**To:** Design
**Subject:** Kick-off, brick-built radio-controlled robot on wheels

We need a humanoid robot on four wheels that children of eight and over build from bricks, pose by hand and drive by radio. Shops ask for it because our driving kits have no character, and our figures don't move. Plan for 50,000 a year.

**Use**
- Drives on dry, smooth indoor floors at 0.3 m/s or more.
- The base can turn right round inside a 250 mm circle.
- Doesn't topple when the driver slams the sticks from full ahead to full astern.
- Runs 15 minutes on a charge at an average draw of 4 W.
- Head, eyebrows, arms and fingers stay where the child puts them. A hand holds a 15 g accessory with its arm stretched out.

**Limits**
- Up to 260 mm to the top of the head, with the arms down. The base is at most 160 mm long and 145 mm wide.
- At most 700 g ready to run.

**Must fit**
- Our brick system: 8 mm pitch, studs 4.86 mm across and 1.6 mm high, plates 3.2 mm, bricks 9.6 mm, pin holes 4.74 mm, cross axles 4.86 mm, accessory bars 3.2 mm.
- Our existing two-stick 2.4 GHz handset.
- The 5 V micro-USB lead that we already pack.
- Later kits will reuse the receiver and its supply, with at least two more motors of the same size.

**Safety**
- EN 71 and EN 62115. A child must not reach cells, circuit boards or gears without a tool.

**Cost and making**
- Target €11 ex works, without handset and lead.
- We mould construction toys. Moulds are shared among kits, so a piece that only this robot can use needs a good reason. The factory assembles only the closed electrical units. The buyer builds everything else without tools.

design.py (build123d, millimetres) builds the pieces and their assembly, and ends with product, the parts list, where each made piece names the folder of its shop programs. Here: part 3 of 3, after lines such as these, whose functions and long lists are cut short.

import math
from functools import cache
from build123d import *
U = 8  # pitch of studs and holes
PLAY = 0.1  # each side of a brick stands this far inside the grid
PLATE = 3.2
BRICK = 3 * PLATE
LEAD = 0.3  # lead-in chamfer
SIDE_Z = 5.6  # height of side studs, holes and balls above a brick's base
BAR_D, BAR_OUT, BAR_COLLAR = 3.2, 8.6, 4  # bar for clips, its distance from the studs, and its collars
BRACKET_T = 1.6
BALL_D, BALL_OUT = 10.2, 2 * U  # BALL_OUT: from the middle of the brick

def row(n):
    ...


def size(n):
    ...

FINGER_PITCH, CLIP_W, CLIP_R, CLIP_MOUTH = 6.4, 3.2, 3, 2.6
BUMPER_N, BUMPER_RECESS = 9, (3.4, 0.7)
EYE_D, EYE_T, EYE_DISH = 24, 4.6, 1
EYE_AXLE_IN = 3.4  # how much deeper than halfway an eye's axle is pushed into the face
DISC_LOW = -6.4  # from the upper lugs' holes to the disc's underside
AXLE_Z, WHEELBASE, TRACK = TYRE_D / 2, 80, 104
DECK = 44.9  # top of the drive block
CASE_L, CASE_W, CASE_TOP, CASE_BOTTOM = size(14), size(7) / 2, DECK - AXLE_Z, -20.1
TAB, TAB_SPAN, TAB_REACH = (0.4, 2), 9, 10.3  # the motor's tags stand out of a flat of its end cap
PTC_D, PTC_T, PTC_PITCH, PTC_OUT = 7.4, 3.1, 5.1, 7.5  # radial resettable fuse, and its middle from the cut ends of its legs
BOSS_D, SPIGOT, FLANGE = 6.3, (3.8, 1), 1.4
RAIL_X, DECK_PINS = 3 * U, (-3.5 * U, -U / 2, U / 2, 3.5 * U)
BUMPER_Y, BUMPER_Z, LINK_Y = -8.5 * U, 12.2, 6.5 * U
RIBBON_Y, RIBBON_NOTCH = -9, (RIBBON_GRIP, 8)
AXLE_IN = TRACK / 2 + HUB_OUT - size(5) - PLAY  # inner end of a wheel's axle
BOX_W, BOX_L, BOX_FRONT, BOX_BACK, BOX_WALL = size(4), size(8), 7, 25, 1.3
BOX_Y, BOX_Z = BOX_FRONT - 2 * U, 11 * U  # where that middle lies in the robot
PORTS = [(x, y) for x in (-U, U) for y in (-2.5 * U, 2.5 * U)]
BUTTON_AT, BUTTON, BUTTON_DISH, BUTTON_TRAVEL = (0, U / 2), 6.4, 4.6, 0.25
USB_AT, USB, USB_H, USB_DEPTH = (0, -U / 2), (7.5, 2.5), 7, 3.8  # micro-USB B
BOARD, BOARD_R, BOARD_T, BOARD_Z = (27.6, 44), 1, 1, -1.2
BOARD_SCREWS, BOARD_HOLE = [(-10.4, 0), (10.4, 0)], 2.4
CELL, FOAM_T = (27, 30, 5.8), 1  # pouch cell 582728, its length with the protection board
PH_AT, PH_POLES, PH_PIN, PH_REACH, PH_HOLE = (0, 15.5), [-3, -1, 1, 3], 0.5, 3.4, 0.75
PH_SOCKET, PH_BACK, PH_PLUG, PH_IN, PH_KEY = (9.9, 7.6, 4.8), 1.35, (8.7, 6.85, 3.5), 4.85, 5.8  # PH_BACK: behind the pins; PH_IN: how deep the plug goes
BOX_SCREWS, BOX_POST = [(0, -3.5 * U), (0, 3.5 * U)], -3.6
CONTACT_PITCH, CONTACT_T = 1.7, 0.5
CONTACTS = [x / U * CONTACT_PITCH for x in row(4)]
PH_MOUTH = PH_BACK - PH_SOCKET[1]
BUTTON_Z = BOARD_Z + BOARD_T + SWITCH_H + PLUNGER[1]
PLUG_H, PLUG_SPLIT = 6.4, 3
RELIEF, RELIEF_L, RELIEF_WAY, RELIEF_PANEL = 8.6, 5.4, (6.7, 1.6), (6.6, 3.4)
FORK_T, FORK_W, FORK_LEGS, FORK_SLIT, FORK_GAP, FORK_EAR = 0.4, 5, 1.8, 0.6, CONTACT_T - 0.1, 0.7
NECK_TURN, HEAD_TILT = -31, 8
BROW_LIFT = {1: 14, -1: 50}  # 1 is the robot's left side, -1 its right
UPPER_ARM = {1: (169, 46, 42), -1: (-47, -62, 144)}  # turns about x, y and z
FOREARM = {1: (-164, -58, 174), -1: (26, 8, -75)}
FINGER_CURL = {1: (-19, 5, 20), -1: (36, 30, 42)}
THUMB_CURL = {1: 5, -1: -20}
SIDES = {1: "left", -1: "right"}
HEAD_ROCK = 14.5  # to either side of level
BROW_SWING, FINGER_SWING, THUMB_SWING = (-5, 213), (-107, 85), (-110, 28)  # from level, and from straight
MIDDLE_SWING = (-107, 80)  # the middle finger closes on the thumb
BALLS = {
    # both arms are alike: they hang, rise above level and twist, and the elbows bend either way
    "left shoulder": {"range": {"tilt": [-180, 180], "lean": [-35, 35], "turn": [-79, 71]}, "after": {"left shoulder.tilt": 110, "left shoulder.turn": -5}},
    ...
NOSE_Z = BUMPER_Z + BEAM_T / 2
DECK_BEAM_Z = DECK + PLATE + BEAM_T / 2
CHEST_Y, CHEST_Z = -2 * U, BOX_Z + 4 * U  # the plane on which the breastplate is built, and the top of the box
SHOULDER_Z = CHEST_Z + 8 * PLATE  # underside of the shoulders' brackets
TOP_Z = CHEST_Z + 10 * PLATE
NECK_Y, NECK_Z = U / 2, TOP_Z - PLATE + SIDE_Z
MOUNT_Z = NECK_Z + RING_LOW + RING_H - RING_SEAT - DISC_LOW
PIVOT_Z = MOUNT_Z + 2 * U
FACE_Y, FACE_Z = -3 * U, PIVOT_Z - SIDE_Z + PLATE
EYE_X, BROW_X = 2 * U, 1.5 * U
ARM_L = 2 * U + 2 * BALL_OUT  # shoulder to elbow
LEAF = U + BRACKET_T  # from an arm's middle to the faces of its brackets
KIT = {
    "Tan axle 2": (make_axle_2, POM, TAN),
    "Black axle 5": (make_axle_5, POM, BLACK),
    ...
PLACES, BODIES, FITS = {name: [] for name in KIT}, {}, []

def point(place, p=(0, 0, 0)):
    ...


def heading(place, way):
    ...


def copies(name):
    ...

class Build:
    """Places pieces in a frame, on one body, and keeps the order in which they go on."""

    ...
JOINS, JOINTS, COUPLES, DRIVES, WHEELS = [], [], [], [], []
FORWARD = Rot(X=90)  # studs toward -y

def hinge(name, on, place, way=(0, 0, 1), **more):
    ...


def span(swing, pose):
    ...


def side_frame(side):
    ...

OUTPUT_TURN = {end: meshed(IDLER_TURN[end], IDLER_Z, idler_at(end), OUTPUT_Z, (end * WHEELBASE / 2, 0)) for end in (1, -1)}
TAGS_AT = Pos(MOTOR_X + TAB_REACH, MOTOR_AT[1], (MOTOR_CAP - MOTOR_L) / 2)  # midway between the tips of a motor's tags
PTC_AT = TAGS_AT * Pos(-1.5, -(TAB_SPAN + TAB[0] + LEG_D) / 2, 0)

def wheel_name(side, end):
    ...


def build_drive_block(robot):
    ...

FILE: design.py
def build_chassis(robot):
    robot.pair("Black plate 1x3", RAIL_X, -5.5 * U, DECK, 90)
    robot.pair("Black plate 1x3", RAIL_X, 5.5 * U, DECK, 90)
    robot.lay("Black plate 1x4", -U / 2, 5.5 * U, DECK)
    robot.lay("Black plate 1x1", 2 * U, 5.5 * U, DECK)
    for x, y in ((-RAIL_X, -2 * U), (-RAIL_X, 2 * U), (RAIL_X, 2 * U)):  # the fourth place stays open, to reach the ribbon
        robot.lay("Black plate 1x2", x, y, DECK, 90)
        robot.lay("Black beam 2", x, y, DECK_BEAM_Z, 90)
    for y in DECK_PINS:
        for side in SIDES:
            robot.push("Blue friction pin" if y == DECK_PINS[0] else "Black friction pin", (side * RAIL_X, y, DECK + PLATE - PLAY), (0, 0, 1))
        robot.lay("Black beam 7", 0, y, DECK_BEAM_Z)
    robot.lay("Black beam 7", 0, 4.5 * U, DECK_BEAM_Z)  # it bridges the block like the others, on one stud at each end

    for side in SIDES:
        robot.put("Black axle pin", Location((side * 3.5 * U, -LINK_Y, BUMPER_Z), (0, 0, 90 + side * 90)), (side, 0, 0))
        robot.put("End connector", Location(Plane((side * 4 * U, -LINK_Y, BUMPER_Z), x_dir=(0, -1, 0), z_dir=(1, 0, 0))), (side, 0, 0))
        robot.put("Blue axle pin", Location((side * 4 * U, BUMPER_Y + U / 2, BUMPER_Z), (0, 0, 90)), (0, -1, 0))
    robot.put("Bumper beam", Pos(0, BUMPER_Y, BUMPER_Z) * FORWARD, (0, -1, 0))


def build_nose(robot):
    y = BUMPER_Y
    for x in row(BUMPER_N)[1::2]:
        robot.push("Stud pin", (x, y, NOSE_Z), (0, 0, 1))
    robot.pair("White brick 1x4", 2.5 * U, y, NOSE_Z)
    robot.lay("White brick 1x1", 0, y, NOSE_Z)
    robot.pair("Blue slope 1x1", 4 * U, y, NOSE_Z + BRICK)
    for course, bond in enumerate((1, -1, 1, -1)):
        robot.lay("White plate 1x4", bond * 1.5 * U, y, NOSE_Z + BRICK + course * PLATE)
        robot.lay("White plate 1x3", -bond * 2 * U, y, NOSE_Z + BRICK + course * PLATE)
    z = DECK - 2 * PLATE
    robot.pair("White plate 1x2", 3 * U, y + U / 2, z, 90)
    robot.lay("White plate 1x2", -1.5 * U, y, z)
    robot.lay("White plate 1x3", U, y, z)
    for y, z in ((BUMPER_Y + U / 2, DECK - PLATE), (-5 * U, DECK)):
        robot.lay("White plate 2x4", -U / 2, y, z)
        robot.lay("White plate 1x2", 2 * U, y, z, 90)
    robot.lay("White plate 1x4", U / 2, -4.5 * U, DECK + PLATE)
    robot.lay("White plate 1x1", -2 * U, -4.5 * U, DECK + PLATE)
    for x in row(5):
        robot.lay("Blue curve 4x1", x, -6 * U, DECK, 270)


def build_wheels(robot):
    for side in SIDES:
        for end in (1, -1):
            name, hub = wheel_name(side, end), robot.at(side_frame(side) * Pos(end * WHEELBASE / 2, 0, 0))
            hub.put("Axle carrier", Pos(Z=CASE_W))
            turning = hub.at(Rot(Z=OUTPUT_TURN[end]), name)
            turning.push("Black axle 5", (0, 0, AXLE_IN + size(5) / 2), (0, 0, 1), travel=30)
            wheel = turning.aside(Pos(Z=TRACK / 2))
            rim, tyre = wheel.put("Rim", Location()), wheel.put("Tyre", Location(), travel=30)
            turning.take(name, wheel, travel=20)
            JOINS.append([tyre, rim, "press"])
            WHEELS.append([name, tyre])


BOX_FRAME = Pos(0, BOX_Y, BOX_Z) * FORWARD
PLUG_FRAME = BOX_FRAME * Pos(U, -2 * U, BOX_FRONT)
PH_PLACE = Pos(*PH_AT, BOARD_Z) * Rot(Y=180)  # under the board
CELL_Z = [BOX_WALL - BOX_BACK + FOAM_T + k * (CELL[2] + FOAM_T) for k in (0, 1)]


def build_box(robot):
    box, electrics, back = (robot.aside(BOX_FRAME) for _ in range(3))
    top, behind = BOARD_Z + BOARD_T, dict(way=(0, 0, -1))
    board = electrics.put("Board", Pos(Z=BOARD_Z))
    blades = []
    for k, (x, y) in enumerate(PORTS):
        port = robot.aside(BOX_FRAME * Pos(x, y, top))
        header = port.put("Port header", Location())
        four = [port.note("Port contact", Pos(step, CONTACT_T / 2, 0) * FORWARD) for step in CONTACTS]
        port.step(four)
        electrics.take(f"port {k + 1}", port)
        JOINS.extend([blade, header, "press"] for blade in four)
        blades += four
    cell_socket = electrics.put("Cell socket", PH_PLACE, **behind)
    socket = electrics.put("USB socket", Pos(*USB_AT, top))
    switch = [electrics.note("Switch", Pos(*BUTTON_AT, top)), electrics.note("Switch plunger", Pos(*BUTTON_AT, top), "button")]
    electrics.step(switch)
    JOINS.extend([part, board, "solder"] for part in [*blades, cell_socket, socket, switch[0]])

    box.put("Box front", Location())
    box.put("Button", Pos(*BUTTON_AT, BUTTON_Z), body="button", **behind)
    box.take("board", electrics, **behind)
    for at in BOARD_SCREWS:
        box.put("Screw", Pos(*at, BOARD_Z) * Rot(X=180), **behind)
    # the cells' leads reach the socket while the back shell lies beside the front one
    JOINS.append([box.put("Cell plug", PH_PLACE, (0, -1, 0), PH_IN + 1), cell_socket, "press"])
    below = back.put("Box back", Location())
    for z in CELL_Z:
        pad, cell = back.put("Foam pad", Pos(Z=z - FOAM_T), travel=28), back.put("Cell", Pos(Z=z), travel=28)
        JOINS.extend([[pad, below, "glue"], [cell, pad, "glue"]])
        below = cell
    box.take("cells", back, **behind)
    for at in BOX_SCREWS:
        box.put("Screw", Pos(*at, BOX_POST - FLANGE) * Rot(X=180), travel=28, **behind)
    JOINTS.append({"name": "button", "type": "slide", "on": "base", "moves": "button", "at": point(BOX_FRAME, (*BUTTON_AT, BUTTON_Z)), "axis": [0, 1, 0], "range": [0, BUTTON_TRAVEL]})

    for x in (-U, U):
        for y in row(2):
            robot.push("Black friction pin", (x, y, BOX_Z - 4 * U), (0, 0, 1))
    robot.take("box", box)


def build_plug(robot):
    """The maker builds it on the end of the drive block's ribbon."""
    plug = robot.aside(PLUG_FRAME)
    base = plug.put("Plug base", Location())
    forks = [plug.note("Plug contact", Location(Plane((x - FORK_T / 2, -U / 2, 0), x_dir=(0, 1, 0), z_dir=(1, 0, 0)))) for x in CONTACTS]
    plug.step(forks)
    cap = plug.put("Plug cap", Pos(Z=PLUG_SPLIT))
    JOINS.append([cap, base, "weld"])  # ultrasonic; the ridge that melts away is left off
    robot.steps.append({"group": "plug", "steps": plug.steps})


def build_waist(robot):
    for side in SIDES:
        wall = robot.at(Location(Plane((side * 2 * U, U / 2, BOX_Z), x_dir=(0, 0, -1), z_dir=(side, 0, 0))))
        for x in (2.5 * U, -2.5 * U):
            for y in row(2):
                wall.push("Stud pin", (x, y, 0), (0, 0, 1))
        wall.lay("White plate 4x8", 0, 0, 0)
        wall.lay("White slope 4x3", U, side * U / 2, PLATE)
        wall.lay("Blue tile 2x2", -U, 0, PLATE + BRICK)


def shoulder_frame(side):
    """The ball brick lies on its bracket with its studs to the rear."""
    return Location(Plane((side * 4 * U, BRACKET_T, SHOULDER_Z + U), x_dir=(side, 0, 0), z_dir=(0, 1, 0)))

def build_torso(robot):
    """The core is."""
    level = lambda plates: CHEST_Z + plates * PLATE
    front, rear = CHEST_Y + U / 2, -CHEST_Y - U / 2
    robot.lay("White plate 4x6", 0, 0, level(0))
    robot.lay("White plate 4x6", 0, 0, level(1))
    for x in row(5)[::2]:
        robot.lay("Side stud brick", x, front, level(2))
    robot.pair("White brick 1x2", 2.5 * U, 0, level(2), 90)
    for x in row(5)[::2]:
        robot.lay("Side stud brick", x, rear, level(2), 180)
    robot.lay("White plate 4x10", 0, 0, level(5))
    robot.lay("White plate 4x10", 0, 0, level(6))
    for x in row(9)[::2]:
        robot.lay("Side stud brick", x, front, level(7))
    robot.pair("White brick 1x3", 2.5 * U, U / 2, level(7), 90)
    robot.lay("White plate 2x4", 0, 0, level(7))
    robot.lay("White plate 2x4", 0, 2 * U, level(7))
    robot.lay("White plate 1x4", 0, -U / 2, level(8))
    robot.lay("White plate 4x4", 0, 2 * U, level(8))
    robot.lay("White plate 1x4", 0, 3.5 * U, level(7), under=True)
    robot.tuck("White plate 2x4", Pos(0, 3 * U, level(6)), (0, 0, -PLATE), (0, 3 * U, 0))

    balls = {}
    for side in SIDES:
        x = side * 4 * U
        robot.lay("White tile 2x2", x, U, level(7))
        robot.lay("White plate 1x2", x, -U / 2, level(7))
        robot.lay("Rising bracket", x, -U / 2, SHOULDER_Z, 180)
        robot.lay("White plate 1x2", x, -U / 2, level(9))
        mount = robot.at(shoulder_frame(side))
        balls[side] = mount.lay("Ball brick", 0, 0, 0)
        mount.lay("Grey plate 2x2", 0, 0, BRICK, 180)  # its gated stud lies outward, clear of the brick behind

    robot.lay("White plate 1x8", 0, front, TOP_Z)
    robot.pair("Grey slope 1x2", U, front, TOP_Z + PLATE, 270)
    robot.pair("White plate 1x1", 2.5 * U, front, TOP_Z + PLATE)
    robot.pair("Blue curve 2x1", 3 * U, front, TOP_Z + PLATE)
    robot.pair("Grey slope 2x1", 4.5 * U, -U, TOP_Z, 270)
    for x, y, turn in ((3 * U, -U / 2, 0), (2.5 * U, U, 90)):
        robot.pair("Grey plate 1x2", x, y, TOP_Z, turn)
        robot.pair("Grey plate 1x2", x, y, TOP_Z + PLATE, turn)
        robot.pair("Grey tile 1x2", x, y, TOP_Z + 2 * PLATE, turn)
    robot.lay("White brick 1x4", 0, rear, level(9))
    robot.lay("Grey tile 1x4", 0, rear, level(12))
    robot.lay("White brick 1x8", 0, 2.5 * U, level(9))  # it locks both ball bricks on their brackets
    robot.lay("White brick 1x4", 0, 3.5 * U, level(9))
    robot.pair("Eye plate", U / 2, 3 * U, level(12), 90)
    return balls


def build_chest(robot):
    chest = robot.at(Pos(0, CHEST_Y, 0) * FORWARD)  # here y is the height
    belly, breast, collar = BOX_Z + 1.5 * U, CHEST_Z + 2 * U, CHEST_Z + 3.5 * U
    chest.lay("White plate 1x4", 0, belly, 0)
    chest.pair("White tile 1x2", U, belly, PLATE)
    chest.lay("White plate 4x4", 0, breast, 0)
    chest.pair("White curve 3x2", U, belly + 2 * U, PLATE, 270)
    for side, name in SIDES.items():
        chest.lay(f"Blue {name} flank wedge", side * 2.5 * U, CHEST_Z, 0, 270)
        for depth in (1, 2, 3):
            chest.lay(f"White {name} wedge plate", side * 3.5 * U, CHEST_Z, -depth * PLATE, 270, under=True)
    for depth in (2, 3, 4):
        chest.pair("White brick 1x4", 3.5 * U, CHEST_Z, -depth * BRICK, 90, under=True)
    chest.lay("White plate 2x4", 0, breast, PLATE)
    chest.lay("White plate 2x4", 0, breast, 2 * PLATE)
    chest.pair("White plate 1x2", 3 * U, collar, 0)
    chest.lay("White plate 1x8", 0, collar, PLATE)
    chest.lay("White plate 1x4", 0, collar, 2 * PLATE)
    chest.pair("Lamp tile", 3 * U, collar, 2 * PLATE)
    chest.pair("White slope 1x2", U, collar, BRICK, 90)
    chest.lay("White plate 2x2", 0, breast, BRICK)
    chest.lay("White plate 2x2", 0, breast, BRICK + PLATE)
    chest.lay("Turquoise dome", 0, breast, BRICK + 2 * PLATE)
    for step in row(2):
        chest.pair("White curve 3x1", 2.5 * U, breast + step, BRICK)
    chest.pair("White plate 1x1", 2.5 * U, CHEST_Z + U / 2, BRICK)
    chest.pair("White curve 2x1", 2.5 * U, CHEST_Z, BRICK, 270)
    chest.pair("White plate 1x2", 4.5 * U, collar - U / 2, 0, 90)
    chest.pair("Round lamp", 4.5 * U, collar - U, PLATE)
    chest.pair("White slope 1x1", 4.5 * U, collar, PLATE, 90)


def build_back(robot):
    back = robot.at(Pos(0, -CHEST_Y, CHEST_Z) * Rot(X=-90))  # here y points down
    back.lay("White plate 2x4", 0, -U, 0)
    back.lay("White plate 2x4", 0, -U, PLATE)
    back.lay("White plate 4x8", 0, 0, 2 * PLATE)
    back.lay("White plate 2x8", 0, -U, 3 * PLATE)
    for x in (U, 3 * U):
        back.pair("White tile 2x2", x, -U, 4 * PLATE)


NECK_FRAME = Pos(0, NECK_Y, 0) * Rot(Z=NECK_TURN) * Pos(0, -NECK_Y, 0)
HEAD_FRAME = NECK_FRAME * Pos(Z=PIVOT_Z) * Rot(Y=HEAD_TILT) * Pos(Z=-PIVOT_Z)


def build_neck(robot):
    seat = robot.aside()
    seat.lay("Black hole brick 1x4", 0, NECK_Y - U, NECK_Z - SIDE_Z)
    seat.lay("Grey tile 1x4", 0, NECK_Y - U, NECK_Z - SIDE_Z + BRICK)
    for x in (-U, U):
        seat.push("Black friction pin", (x, NECK_Y - U / 2, NECK_Z), (0, 1, 0), turn=90)  # the barbs stand across the lug's slot
    ring = seat.put("Turntable ring", Pos(0, NECK_Y, NECK_Z), (0, 1, 0), 24)
    robot.take("neck seat", seat, travel=20)
    for side in SIDES:
        z = NECK_Z + BRICK
        robot.push("Blue friction pin", (side * U, 3.5 * U, z), (side, 0, 0))
        robot.put("Black beam 2", Location(Plane((side * 1.5 * U, 3 * U, z), x_dir=(0, 1, 0), z_dir=(1, 0, 0))), (side, 0, 0))
    neck = robot.at(NECK_FRAME, "neck")
    disc = neck.put("Turntable disc", Pos(0, NECK_Y, MOUNT_Z))
    JOINS.append([disc, ring, "snap"])
    for x in (-U, U):
        neck.push("Black friction pin", (x, NECK_Y - U / 2, MOUNT_Z), (0, -1, 0), turn=90)
    hinge("neck", "base", Pos(0, NECK_Y, MOUNT_Z + DISC_LOW), holds_by=[disc, ring], after={"head": -HEAD_TILT})


def build_head(robot):
    head = robot.aside(HEAD_FRAME, "head")
    level = lambda plates: FACE_Z + plates * PLATE
    face, back, wall, ear = FACE_Y + U / 2, 2.5 * U, 3.5 * U, 4.5 * U

    # the floor of the skull, and what hangs under it
    head.lay("White plate 4x8", 0, U, level(6))
    head.lay("White plate 4x8", 0, -U, level(7))
    head.lay("White plate 2x8", 0, 2 * U, level(7))
    head.lay("White plate 2x8", 0, -2 * U, level(6), under=True)
    head.lay("White brick 1x2", 0, face, level(3), under=True)
    sockets = {side: head.lay("Axle brick", side * EYE_X, face, level(3), under=True) for side in SIDES}
    head.pair("White brick 1x1", wall, face, level(3), under=True)
    head.pair("White brick 1x4", 2 * U, face, level(0), under=True)
    head.lay("White brick 1x8", 0, back, level(3), under=True)
    head.lay("White brick 1x8", 0, back, level(0), under=True)
    head.pair("White plate 1x4", wall, 0, level(5), 90, under=True)
    head.pair("White plate 1x4", wall, 0, level(4), 90, under=True)
    head.pair("White plate 2x4", 4 * U, 0, level(3), 90, under=True)
    head.pair("White brick 1x4", wall, 0, level(0), 90, under=True)
    head.pair("White brick 1x2", ear, -U, level(0), 90, under=True)
    head.pair("Inverted slope", ear, U, level(0), 90, under=True)
    head.lay("Black brick 1x4", 0, NECK_Y, level(3), under=True)
    head.lay("Black plate 1x4", 0, NECK_Y, level(2), under=True)
    bearing = head.lay("Black hole brick 1x4", 0, NECK_Y, level(-1), under=True)
    head.lay("Black plate 2x4", 0, NECK_Y + U / 2, level(-2), under=True)

    # the ears
    head.pair("White plate 1x3", ear, -1.5 * U, level(4), 90)
    head.pair("White plate 1x2", ear, U, level(4), 90)
    head.pair("White plate 1x1", ear, face, level(3), under=True)
    head.pair("Blue slope 1x1", ear, face, level(5), 270)
    head.pair("Blue hole brick 1x4", ear, 0, level(5), 90)
    head.pair("White brick 1x4", ear, 0, level(8), 90)
    head.pair("Blue slope 1x1", ear, -1.5 * U, level(11))

    # the brow and the crown
    head.lay("White brick 1x2", 0, face, level(8))
    head.pair("White hole brick 1x1", BROW_X, face, level(8))
    head.pair("Corner brick", 3 * U, face, level(8))
    head.lay("White plate 1x4", 0, face, level(11))
    head.lay("White plate 1x4", 0, face, level(12))
    head.lay("White tile 1x2", 0, face, level(13))
    head.pair("Yellow lamp", 1.5 * U, face, level(13), 270)
    for y in (-U, U):
        head.lay("White brick 2x8", 0, y, level(8))
        head.lay("White brick 2x4", 0, y, level(11))
        head.lay("Grey tile 2x2", 0, y, level(14))
    head.pair("White tile 1x4", 1.5 * U, 0, level(14), 90)
    head.pair("White curve 3x2", wall, 0, level(11))
    head.pair("White curve 3x1", wall, 1.5 * U, level(11))
    head.pair("White plate 1x2", 3 * U, -1.5 * U, level(11))
    head.pair("White plate 1x1", 2.5 * U, -1.5 * U, level(12))
    head.pair("White curve 2x1", 3 * U, -1.5 * U, level(12))
    head.lay("White brick 1x8", 0, back, level(8))
    for x in (U, 3 * U):
        head.pair("White slope 1x2", x, back, level(11), 90)

    # the mount on which the head rocks
    mount = head.at(HEAD_FRAME.inverse() * NECK_FRAME, "neck")
    from_below = (0, -U, 0), (0, 0, -30)
    pivot = mount.tuck("Black friction pin", Location(Plane((0, NECK_Y - U / 2, PIVOT_Z), x_dir=(0, -1, 0), z_dir=(0, 0, 1))), *from_below)
    mount.tuck("Tee beam", Pos(0, NECK_Y - U, MOUNT_Z) * FORWARD, *from_below)
    hinge("head", "neck", NECK_FRAME * Pos(0, NECK_Y, PIVOT_Z), (0, 1, 0), range=span((-HEAD_ROCK, HEAD_ROCK), HEAD_TILT), holds_by=[bearing, pivot], after={"neck": -NECK_TURN})

    # the jaw hangs half a stud further back, from four jumper plates
    chin = face + U / 2
    for y in (chin + U / 2, chin + 2.5 * U):
        head.pair("White jumper plate", wall, y, level(-1), 90, under=True)
    head.pair("White brick 1x3", wall, 0, level(-4), 90, under=True)
    head.pair("White plate 1x3", wall, 0, level(-5), 90, under=True)
    jaw = head.aside()
    jaw.lay("White plate 1x8", 0, chin, level(-4))
    jaw.lay("White tile 1x4", 0, chin, level(-3))
    jaw.pair("White plate 1x2", 3 * U, chin, level(-3))
    jaw.pair("White plate 1x1", wall, chin, level(-2))
    jaw.pair("White slope 1x1", 2.5 * U, chin, level(-2), 180)
    head.take("jaw", jaw, (0, 0, -1))

    for side, name in SIDES.items():
        eye = head.at(Pos(side * EYE_X, FACE_Y, level(3) + SIDE_Z) * FORWARD)
        JOINS.append([eye.push("Tan axle 2", (0, 0, -EYE_AXLE_IN), (0, 0, 1)), sockets[side], "press"])
        eye.put("Eye ring", Location())
        eye.put("Eye lens", Pos(Z=EYE_T))
        brow = head.at(Pos(side * BROW_X, FACE_Y, level(8) + SIDE_Z) * FORWARD)
        pin = brow.push("Black friction pin", (0, 0, 0), (0, 0, 1))
        link = brow.put("Eyebrow", Rot(Z=90 - side * (90 - BROW_LIFT[side])) * Pos(U, 0, U / 2), body=f"{name} eyebrow")
        hinge(f"{name} eyebrow", "head", brow.frame, (0, 0, side), range=span(BROW_SWING, BROW_LIFT[side]), holds_by=[link, pin])
    robot.at(NECK_FRAME).take("head", head, path=[(0, -U - 1, 0), (0, 0, 40)])


def ball_joint(name, on, frame, pair):
    JOINS.append([*pair, "snap"])
    JOINTS.append({"name": name, "type": "ball", "on": on, "moves": name, "at": point(frame), "axis": heading(frame, (0, 1, 0)), "holds_by": pair, **BALLS[name]})


def build_upper_arm(robot, side, ball):
    """x runs from the shoulder's ball down the arm, and the studs point outward."""
    name, middle = f"{SIDES[side]} shoulder", ARM_L / 2
    arm = robot.aside(Pos(point(shoulder_frame(side), (BALL_OUT, 0, SIDE_Z))) * Rot(*UPPER_ARM[side]), name)
    top = BRICK - SIDE_Z
    arm.lay("White plate 2x4", middle, 0, -SIDE_Z - PLATE)
    socket, elbow = arm.lay("Socket brick", BALL_OUT, 0, -SIDE_Z, 180), arm.lay("Ball brick", ARM_L - BALL_OUT, 0, -SIDE_Z)
    for way in (1, -1):
        for x in (middle - U, middle + U):
            arm.lay("Hanging bracket", x, way * U / 2, top, 90 + way * 90)
    arm.lay("White plate 2x4", middle, 0, top + PLATE)
    arm.lay("White plate 2x2", middle, 0, top + 2 * PLATE)
    arm.lay("Blue curve 2x2", middle - U, 0, top + 2 * PLATE, 180)
    for y in row(2):
        arm.lay("White curve 2x1", middle + U, y, top + 2 * PLATE)
    for way in (1, -1):
        cheek = arm.at(Location((middle, way * LEAF, top + PLATE - U), (-way * 90, 0, 0)))
        cheek.lay("White plate 2x2", 0, 0, 0)
        for y in row(2):
            cheek.pair("White curve 2x1", U, y, 0)
    robot.at(arm.frame).take(f"{SIDES[side]} upper arm", arm, (1, 0, 0))
    ball_joint(name, "base", arm.frame, [socket, ball])
    return point(arm.frame, (ARM_L, 0, 0)), elbow


def build_forearm(robot, side, at, ball):
    """x runs from the elbow's ball to the hand, the disc faces z, and the outer side is y on the left arm."""
    name, top = f"{SIDES[side]} elbow", BRICK - SIDE_Z
    arm = robot.aside(Pos(at) * Rot(*FOREARM[side]), name)
    arm.lay("White plate 2x2", BALL_OUT, 0, -SIDE_Z - PLATE)
    arm.lay("Colourless round plate", BALL_OUT, 0, -SIDE_Z - 2 * PLATE, under=True)
    socket = arm.lay("Socket brick", BALL_OUT, 0, -SIDE_Z, 180)
    for way in (1, -1):
        arm.lay("Hanging bracket", BALL_OUT, way * U / 2, top, 90 + way * 90)
    arm.lay("White round plate 2x2", BALL_OUT, 0, top + PLATE)
    arm.lay("Turquoise dome", BALL_OUT, 0, top + 2 * PLATE)
    faces = {way: Location((0, way * side * LEAF, top + PLATE - U), (-way * side * 90, 0, 0)) for way in (1, -1)}

    inner = arm.at(faces[-1])
    inner.lay("White plate 2x4", 3 * U, 0, 0)
    for x in (2 * U, 4 * U):
        inner.lay("Blue tile 2x2", x, 0, PLATE)
    inner.lay("White plate 1x2", 3.5 * U, 0, -PLATE, 90, under=True)
    bars = {-1: inner.lay("Bar plate", 4.5 * U, 0, -PLATE, 90, under=True)}
    inner.lay("White brick 2x2", 4 * U, 0, -PLATE - BRICK, under=True)

    outer = arm.aside(faces[1])
    outer.lay("White plate 2x3", 4.5 * U, 0, -2 * PLATE)
    outer.lay("White plate 2x2", 4 * U, 0, -PLATE)
    bars[1] = outer.lay("Bar plate", 5.5 * U, 0, -PLATE, 90)
    for way, hand in SIDES.items():
        outer.lay(f"White {hand} wedge plate", 4 * U, way * U / 2, 0)
    outer.lay("Blue curve 2x2", 2 * U, 0, 0, 180)
    outer.lay("Blue jumper plate", 3.5 * U, 0, PLATE, 90)
    outer.lay("Blue tile 2x2", 5 * U, 0, PLATE)
    arm.take(f"{SIDES[side]} gauntlet", outer, (0, side, 0))

    # the fingers and the thumb curl toward each other
    digits = [(f"finger {k + 1}", "Finger", 1, 5.5 * U, (k - 1) * FINGER_PITCH, curl, MIDDLE_SWING if k == 1 else FINGER_SWING) for k, curl in enumerate(FINGER_CURL[side])]
    opened = {"finger 2": {"after": {f"{SIDES[side]} thumb": -90 - THUMB_CURL[side]}}, "thumb": {"after": {f"{SIDES[side]} finger 2": -90 - FINGER_CURL[side][1]}}}
    digits.insert(0 if THUMB_CURL[side] > 0 else 3, ("thumb", "Thumb", -1, 4.5 * U, 0, THUMB_CURL[side], THUMB_SWING))  # a closed thumb goes on first
    for label, piece, way, x, across, curl, swing in digits:
        digit = f"{SIDES[side]} {label}"
        knuckle = arm.at(faces[way] * Pos(x + BAR_OUT, across, -PLATE / 2) * Rot(X=-90) * Rot(Z=curl), digit)
        clip = knuckle.put(piece, Location(), (1, 0, 0), 6)
        JOINS.append([clip, bars[way], "snap"])
        hinge(digit, name, knuckle.frame, range=span(swing, curl), holds_by=[clip, bars[way]], **opened.get(label, {}))
    robot.at(arm.frame).take(f"{SIDES[side]} forearm", arm, (1, 0, 0))
    ball_joint(name, f"{SIDES[side]} shoulder", arm.frame, [socket, ball])
    return {"on": bars[1], "at": point(arm.frame, (8 * U, 0, 0)), "payload_kg": 0.015}


def stud_joins():
    """Every stud, axle and pin that sits in a seat of another piece."""
    seats = [(copy, point(place, p)) for copy, part, place in FITS for p in part.seats]
    found = {}
    for copy, part, place in FITS:
        for kind, points in (("snap", part.pins), ("press", part.studs)):
            for p in (point(place, p) for p in points):
                for other, seat in seats:
                    if other != copy and math.dist(p, seat) < LEAD:
                        found.setdefault((copy, other), kind)
    return [[*pair, kind] for pair, kind in found.items()]


def build_robot():
    robot = Build("base")
    build_drive_block(robot)
    build_plug(robot)
    build_chassis(robot)
    build_nose(robot)
    build_box(robot)
    build_waist(robot)
    balls = build_torso(robot)
    build_chest(robot)
    build_back(robot)
    build_neck(robot)
    build_head(robot)
    hands = [build_forearm(robot, side, *build_upper_arm(robot, side, balls[side])) for side in SIDES]
    build_wheels(robot)
    robot.step(["@plug"], (0, -1, 0), 10)
    return robot.steps, hands


CORE_D, CORE_BEND, LEAD_D, LEAD_BEND = 1.2, 3.7, 0.8, 2.5  # 26 AWG cores of the ribbon, and the cells' leads
LOOP_OUT, LOOP_BACK = 33, -14  # over 100 of the ribbon is free, and lies folded under the box between these x
LEAD_FOLD = -10  # the cells' leads are some 60 long, and lie folded over the cells as far as this y


def cable(d, finish, corners, radii):
    """A wire through corners, each rounded to its radius."""
    corners = [Vector(*p) for p in corners]
    stops = [(corners[0], corners[1] - corners[0])]
    for before, corner, after, r in zip(corners, corners[1:], corners[2:], radii):
        come, go = (corner - before).normalized(), (after - corner).normalized()
        half = math.radians(come.get_angle(go)) / 2
        stops += [(corner - come * r * math.tan(half), come), (corner + (go - come).normalized() * r * (1 / math.cos(half) - 1), come + go),
                  (corner + go * r * math.tan(half), go)]
    stops.append((corners[-1], corners[-1] - corners[-2]))
    stops = [stop for stop, last in zip(stops, [None, *stops]) if not last or (stop[0] - last[0]).length > PLAY]
    return {"d": d, "finish": finish, "through": [["base", [round(v, 3) for v in p], [round(v, 5) for v in way.normalized()]] for p, way in stops]}


def ribbon():
    """Four cores from the plug's forks, round a loop, down through the notch in the block, and two to each motor: one to a tag, one to its fuse."""
    cores, turn = [], 2 * CORE_BEND
    tag, leg = TAGS_AT * Pos(-0.5, TAB_SPAN / 2, 0), PTC_AT * Pos(1.5, 0, PTC_PITCH)
    for k, (step, side, end) in enumerate(zip(CONTACTS, (1, 1, -1, -1), (tag, leg, leg, tag))):
        x, y, z = point(PLUG_FRAME, (step, -U / 2 - FORK_W / 2, PLUG_SPLIT + RELIEF_WAY[1] / 2))
        notch, edge, level, to = RIBBON_NOTCH[1] / 2 + step, DECK + CORE_BEND + 0.5 + k * CONTACT_PITCH, DECK - turn, point(side_frame(side) * end)
        plan = [(x, y), (LOOP_OUT, y), (LOOP_OUT, y + turn), (2.5 * U, y + turn), (U, RIBBON_Y - turn), (LOOP_BACK, RIBBON_Y - turn), (LOOP_BACK, RIBBON_Y), (notch, RIBBON_Y)]
        corners = [(x, y, z), *[(*p, edge) for p in plan], (notch, RIBBON_Y, level), (*to[:2], level), to]
        radii = [CORE_BEND + (3 - k) * CONTACT_PITCH, *[CORE_BEND] * 6, CORE_BEND + k * CONTACT_PITCH, CORE_BEND, CORE_BEND]
        cores.append(cable(CORE_D, "black rubber", corners, radii))
    return cores


def cell_leads():
    """From the plug: minus and thermistor of the lower cell, minus and plus of the upper one. A link puts the two in series."""
    leads, end, (lower, upper) = [], CELL[1] / 2, (z + 1.5 for z in CELL_Z)
    over = CELL_Z[1] + CELL[2] + LEAD_D
    for x, z, colour in zip(PH_POLES, (lower, lower, upper, upper), ("black", "yellow", "white", "red")):
        _, y, high = point(PH_PLACE, (0, PH_MOUTH + PH_IN - PH_PLUG[1], PH_SOCKET[2] / 2))
        corners = [(x, y, high), (x, LEAD_FOLD, high), (x, LEAD_FOLD, over), (x, end + 2 * LEAD_BEND, over), (x, end + 2 * LEAD_BEND, z), (x, end, z)]
        leads.append((colour, corners))
    x = sum(PH_POLES[2:]) / 2
    leads.append(("red", [(x, end, lower), (x, end + LEAD_BEND + 1, lower), (x, end + LEAD_BEND + 1, upper), (x, end, upper)]))
    return [cable(LEAD_D, f"{colour} rubber", [point(BOX_FRAME, p) for p in corners], [LEAD_BEND] * len(corners)) for colour, corners in leads]


if __name__ == "__main__":
    order, hands = build_robot()
    assembly = Compound(children=[
        *copies("Tan axle 2"),  # Tan axle 2
        *copies("Black axle 5"),  # Black axle 5
        *copies("Black axle pin"),  # Black axle pin
        *copies("Blue axle pin"),  # Blue axle pin
        *copies("Black beam 2"),  # Black beam 2
        *copies("Black beam 7"),  # Black beam 7
        *copies("White brick 1x1"),  # White brick 1x1
        *copies("White brick 1x2"),  # White brick 1x2
        *copies("White brick 1x3"),  # White brick 1x3
        *copies("Black brick 1x4"),  # Black brick 1x4
        *copies("White brick 1x4"),  # White brick 1x4
        *copies("White brick 1x8"),  # White brick 1x8
        *copies("White brick 2x2"),  # White brick 2x2
        *copies("White brick 2x4"),  # White brick 2x4
        *copies("White brick 2x8"),  # White brick 2x8
        *copies("Blue curve 2x1"),  # Blue curve 2x1
        *copies("White curve 2x1"),  # White curve 2x1
        *copies("Blue curve 2x2"),  # Blue curve 2x2
        *copies("White curve 3x1"),  # White curve 3x1
        *copies("White curve 3x2"),  # White curve 3x2
        *copies("Blue curve 4x1"),  # Blue curve 4x1
        *copies("Black friction pin"),  # Black friction pin
        *copies("Blue friction pin"),  # Blue friction pin
        *copies("White hole brick 1x1"),  # White hole brick 1x1
        *copies("Black hole brick 1x4"),  # Black hole brick 1x4
        *copies("Blue hole brick 1x4"),  # Blue hole brick 1x4
        *copies("Blue jumper plate"),  # Blue jumper plate
        *copies("White jumper plate"),  # White jumper plate
        *copies("Blue left flank wedge"),  # Blue left flank wedge
        *copies("White left wedge plate"),  # White left wedge plate
        *copies("Black plate 1x1"),  # Black plate 1x1
        *copies("White plate 1x1"),  # White plate 1x1
        *copies("Black plate 1x2"),  # Black plate 1x2
        *copies("Grey plate 1x2"),  # Grey plate 1x2
        *copies("White plate 1x2"),  # White plate 1x2
        *copies("Black plate 1x3"),  # Black plate 1x3
        *copies("White plate 1x3"),  # White plate 1x3
        *copies("Black plate 1x4"),  # Black plate 1x4
        *copies("White plate 1x4"),  # White plate 1x4
        *copies("White plate 1x8"),  # White plate 1x8
        *copies("Grey plate 2x2"),  # Grey plate 2x2
        *copies("White plate 2x2"),  # White plate 2x2
        *copies("White plate 2x3"),  # White plate 2x3
        *copies("Black plate 2x4"),  # Black plate 2x4
        *copies("White plate 2x4"),  # White plate 2x4
        *copies("White plate 2x8"),  # White plate 2x8
        *copies("White plate 4x4"),  # White plate 4x4
        *copies("White plate 4x6"),  # White plate 4x6
        *copies("White plate 4x8"),  # White plate 4x8
        *copies("White plate 4x10"),  # White plate 4x10
        *copies("Blue right flank wedge"),  # Blue right flank wedge
        *copies("White right wedge plate"),  # White right wedge plate
        *copies("White round plate 2x2"),  # White round plate 2x2
        *copies("Blue slope 1x1"),  # Blue slope 1x1
        *copies("White slope 1x1"),  # White slope 1x1
        *copies("Grey slope 1x2"),  # Grey slope 1x2
        *copies("White slope 1x2"),  # White slope 1x2
        *copies("Grey slope 2x1"),  # Grey slope 2x1
        *copies("White slope 4x3"),  # White slope 4x3
        *copies("Grey tile 1x2"),  # Grey tile 1x2
        *copies("White tile 1x2"),  # White tile 1x2
        *copies("Grey tile 1x4"),  # Grey tile 1x4
        *copies("White tile 1x4"),  # White tile 1x4
        *copies("Blue tile 2x2"),  # Blue tile 2x2
        *copies("Grey tile 2x2"),  # Grey tile 2x2
        *copies("White tile 2x2"),  # White tile 2x2
        *copies("Inverted slope"),  # Inverted slope
        *copies("Corner brick"),  # Corner brick
        *copies("Side stud brick"),  # Side stud brick
        *copies("Axle brick"),  # Axle brick
        *copies("Rising bracket"),  # Rising bracket
        *copies("Hanging bracket"),  # Hanging bracket
        *copies("Eye plate"),  # Eye plate
        *copies("Turquoise dome"),  # Turquoise dome
        *copies("Colourless round plate"),  # Colourless round plate
        *copies("Lamp tile"),  # Lamp tile
        *copies("Round lamp"),  # Round lamp
        *copies("Yellow lamp"),  # Yellow lamp
        *copies("Eye lens"),  # Eye lens
        *copies("Eye ring"),  # Eye ring
        *copies("Eyebrow"),  # Eyebrow
        *copies("Turntable ring"),  # Turntable ring
        *copies("Turntable disc"),  # Turntable disc
        *copies("Tee beam"),  # Tee beam
        *copies("Ball brick"),  # Ball brick
        *copies("Socket brick"),  # Socket brick
        *copies("Bar plate"),  # Bar plate
        *copies("Finger"),  # Finger
        *copies("Thumb"),  # Thumb
        *copies("Bumper beam"),  # Bumper beam
        *copies("End connector"),  # End connector
        *copies("Stud pin"),  # Stud pin
        *copies("Axle carrier"),  # Axle carrier
        *copies("Rim"),  # Rim
        *copies("Tyre"),  # Tyre
        *copies("Drive case"),  # Drive case
        *copies("Bulkhead"),  # Bulkhead
        *copies("Pinion"),  # Pinion
        *copies("First gear"),  # First gear
        *copies("Second gear"),  # Second gear
        *copies("Idler gear"),  # Idler gear
        *copies("Output gear"),  # Output gear
        *copies("Box front"),  # Box front
        *copies("Box back"),  # Box back
        *copies("Button"),  # Button
        *copies("Board"),  # Board
        *copies("Port contact"),  # Port contact
        *copies("Port header"),  # Port header
        *copies("Foam pad"),  # Foam pad
        *copies("Plug base"),  # Plug base
        *copies("Plug cap"),  # Plug cap
        *copies("Plug contact"),  # Plug contact
        *copies("Motor"),  # Motor
        *copies("Motor shaft"),  # Motor shaft
        *copies("Capacitor"),  # Capacitor
        *copies("Motor fuse"),  # Motor fuse
        *copies("Gear pin"),  # Gear pin
        *copies("Screw"),  # Screw
        *copies("Cell"),  # Cell
        *copies("Cell socket"),  # Cell socket
        *copies("Cell plug"),  # Cell plug
        *copies("USB socket"),  # USB socket
        *copies("Switch"),  # Switch
        *copies("Switch plunger"),  # Switch plunger
    ])

    product = {
        "name": "Brick-built radio-controlled robot",
        "yearly": 50000,
        "pieces": {name: {"finish": finish, **(entry if isinstance(entry, dict) else {"folder": make.__name__.removeprefix("make_"), "material": entry})}
                   for name, (make, entry, finish) in KIT.items()},
        "bodies": {**BODIES, "base": []},
        "joins": JOINS + stud_joins(),
        "joints": JOINTS,
        "couples": COUPLES,
        "drives": DRIVES,
        "tools": hands,
        "rolls": {"along": [0, -1, 0], "wheels": WHEELS},
        # Rails: 7.4 V, 2 A from the two protected cells in series, by their plug and a resettable fuse; 3.3 V, 30 mA from the regulator U2,
        # for the controller, radio and indicator; 5 V, 0.5 A from the USB socket, for the charger U7 only. U7 senses and balances each cell
        # by the plug's middle lead, reads the lower cell's thermistor, and lights the button red while it charges.
        # Both motors (6 V by pulsing, 0.25 A running) hang on the bridges of U4, by port A, the plug and two cores of the ribbon each.
        # Shunts limit every bridge to 0.75 A, and a motor that stays stalled trips its own fuse.
        # The controller reads the shunts, and switches the motors on ports B to D off when the sum of all reaches 2 A.
        # The controller measures the cells: it sets the pulses for 6 V, blinks from 6.8 V and stops at 6.4 V. It stops, too, on the USB lead or a bridge's fault.
        # It takes 0.4 s to ramp the motors up, and as long to ramp them down before they reverse; a stick that is let go leaves them
        # to coast, unbraked, as the robot tips from a quarter of g with its arms held out.
        # U5 feeds port B and U6 ports C and D, which stay free. The button's switch sits on the board: it wakes and stops the controller,
        # which puts the bridges to sleep. There are no brakes, encoders or further sensors, and no wire goes to the head or the arms.
        # The two-stick 2.4 GHz handset is a controller in a case of its own, and is left out.
        "cables": ribbon() + cell_leads(),
        "order": order,
        "show": [
            {"move": {"roll": 160, "neck": -NECK_TURN, "head": -HEAD_TILT, "left eyebrow": 16, "right eyebrow": -20}, "seconds": 1.6},
            {"move": {"right shoulder.turn": -70, "right elbow.turn": 45, "left elbow.turn": 70, "left shoulder.turn": -8, "left thumb": -45, "right thumb": -30,
                      **{f"{name} finger {k}": -45 for name in SIDES.values() for k in (1, 2, 3)}}, "seconds": 1.2},
            {"move": {"left elbow.turn": 25, "left shoulder.tilt": -40, "right shoulder.turn": -100, "right elbow.turn": 100, "neck": 65, "head": -16,
                      "left eyebrow": 45, "right eyebrow": -50}, "seconds": 1.2},
            {"move": {"roll": 0, "left elbow.turn": 60, "left shoulder.tilt": -145, "right shoulder.turn": -35, "right elbow.turn": 20, "neck": 0, "head": -HEAD_TILT,
                      "left thumb": 0, "right thumb": 0, **{f"{name} finger {k}": 0 for name in SIDES.values() for k in (1, 2, 3)}}, "seconds": 2},
        ],
        "spec": {"grams": 600, "volts": 7.4, "watts": 4, "run_hours": 0.25},
    }
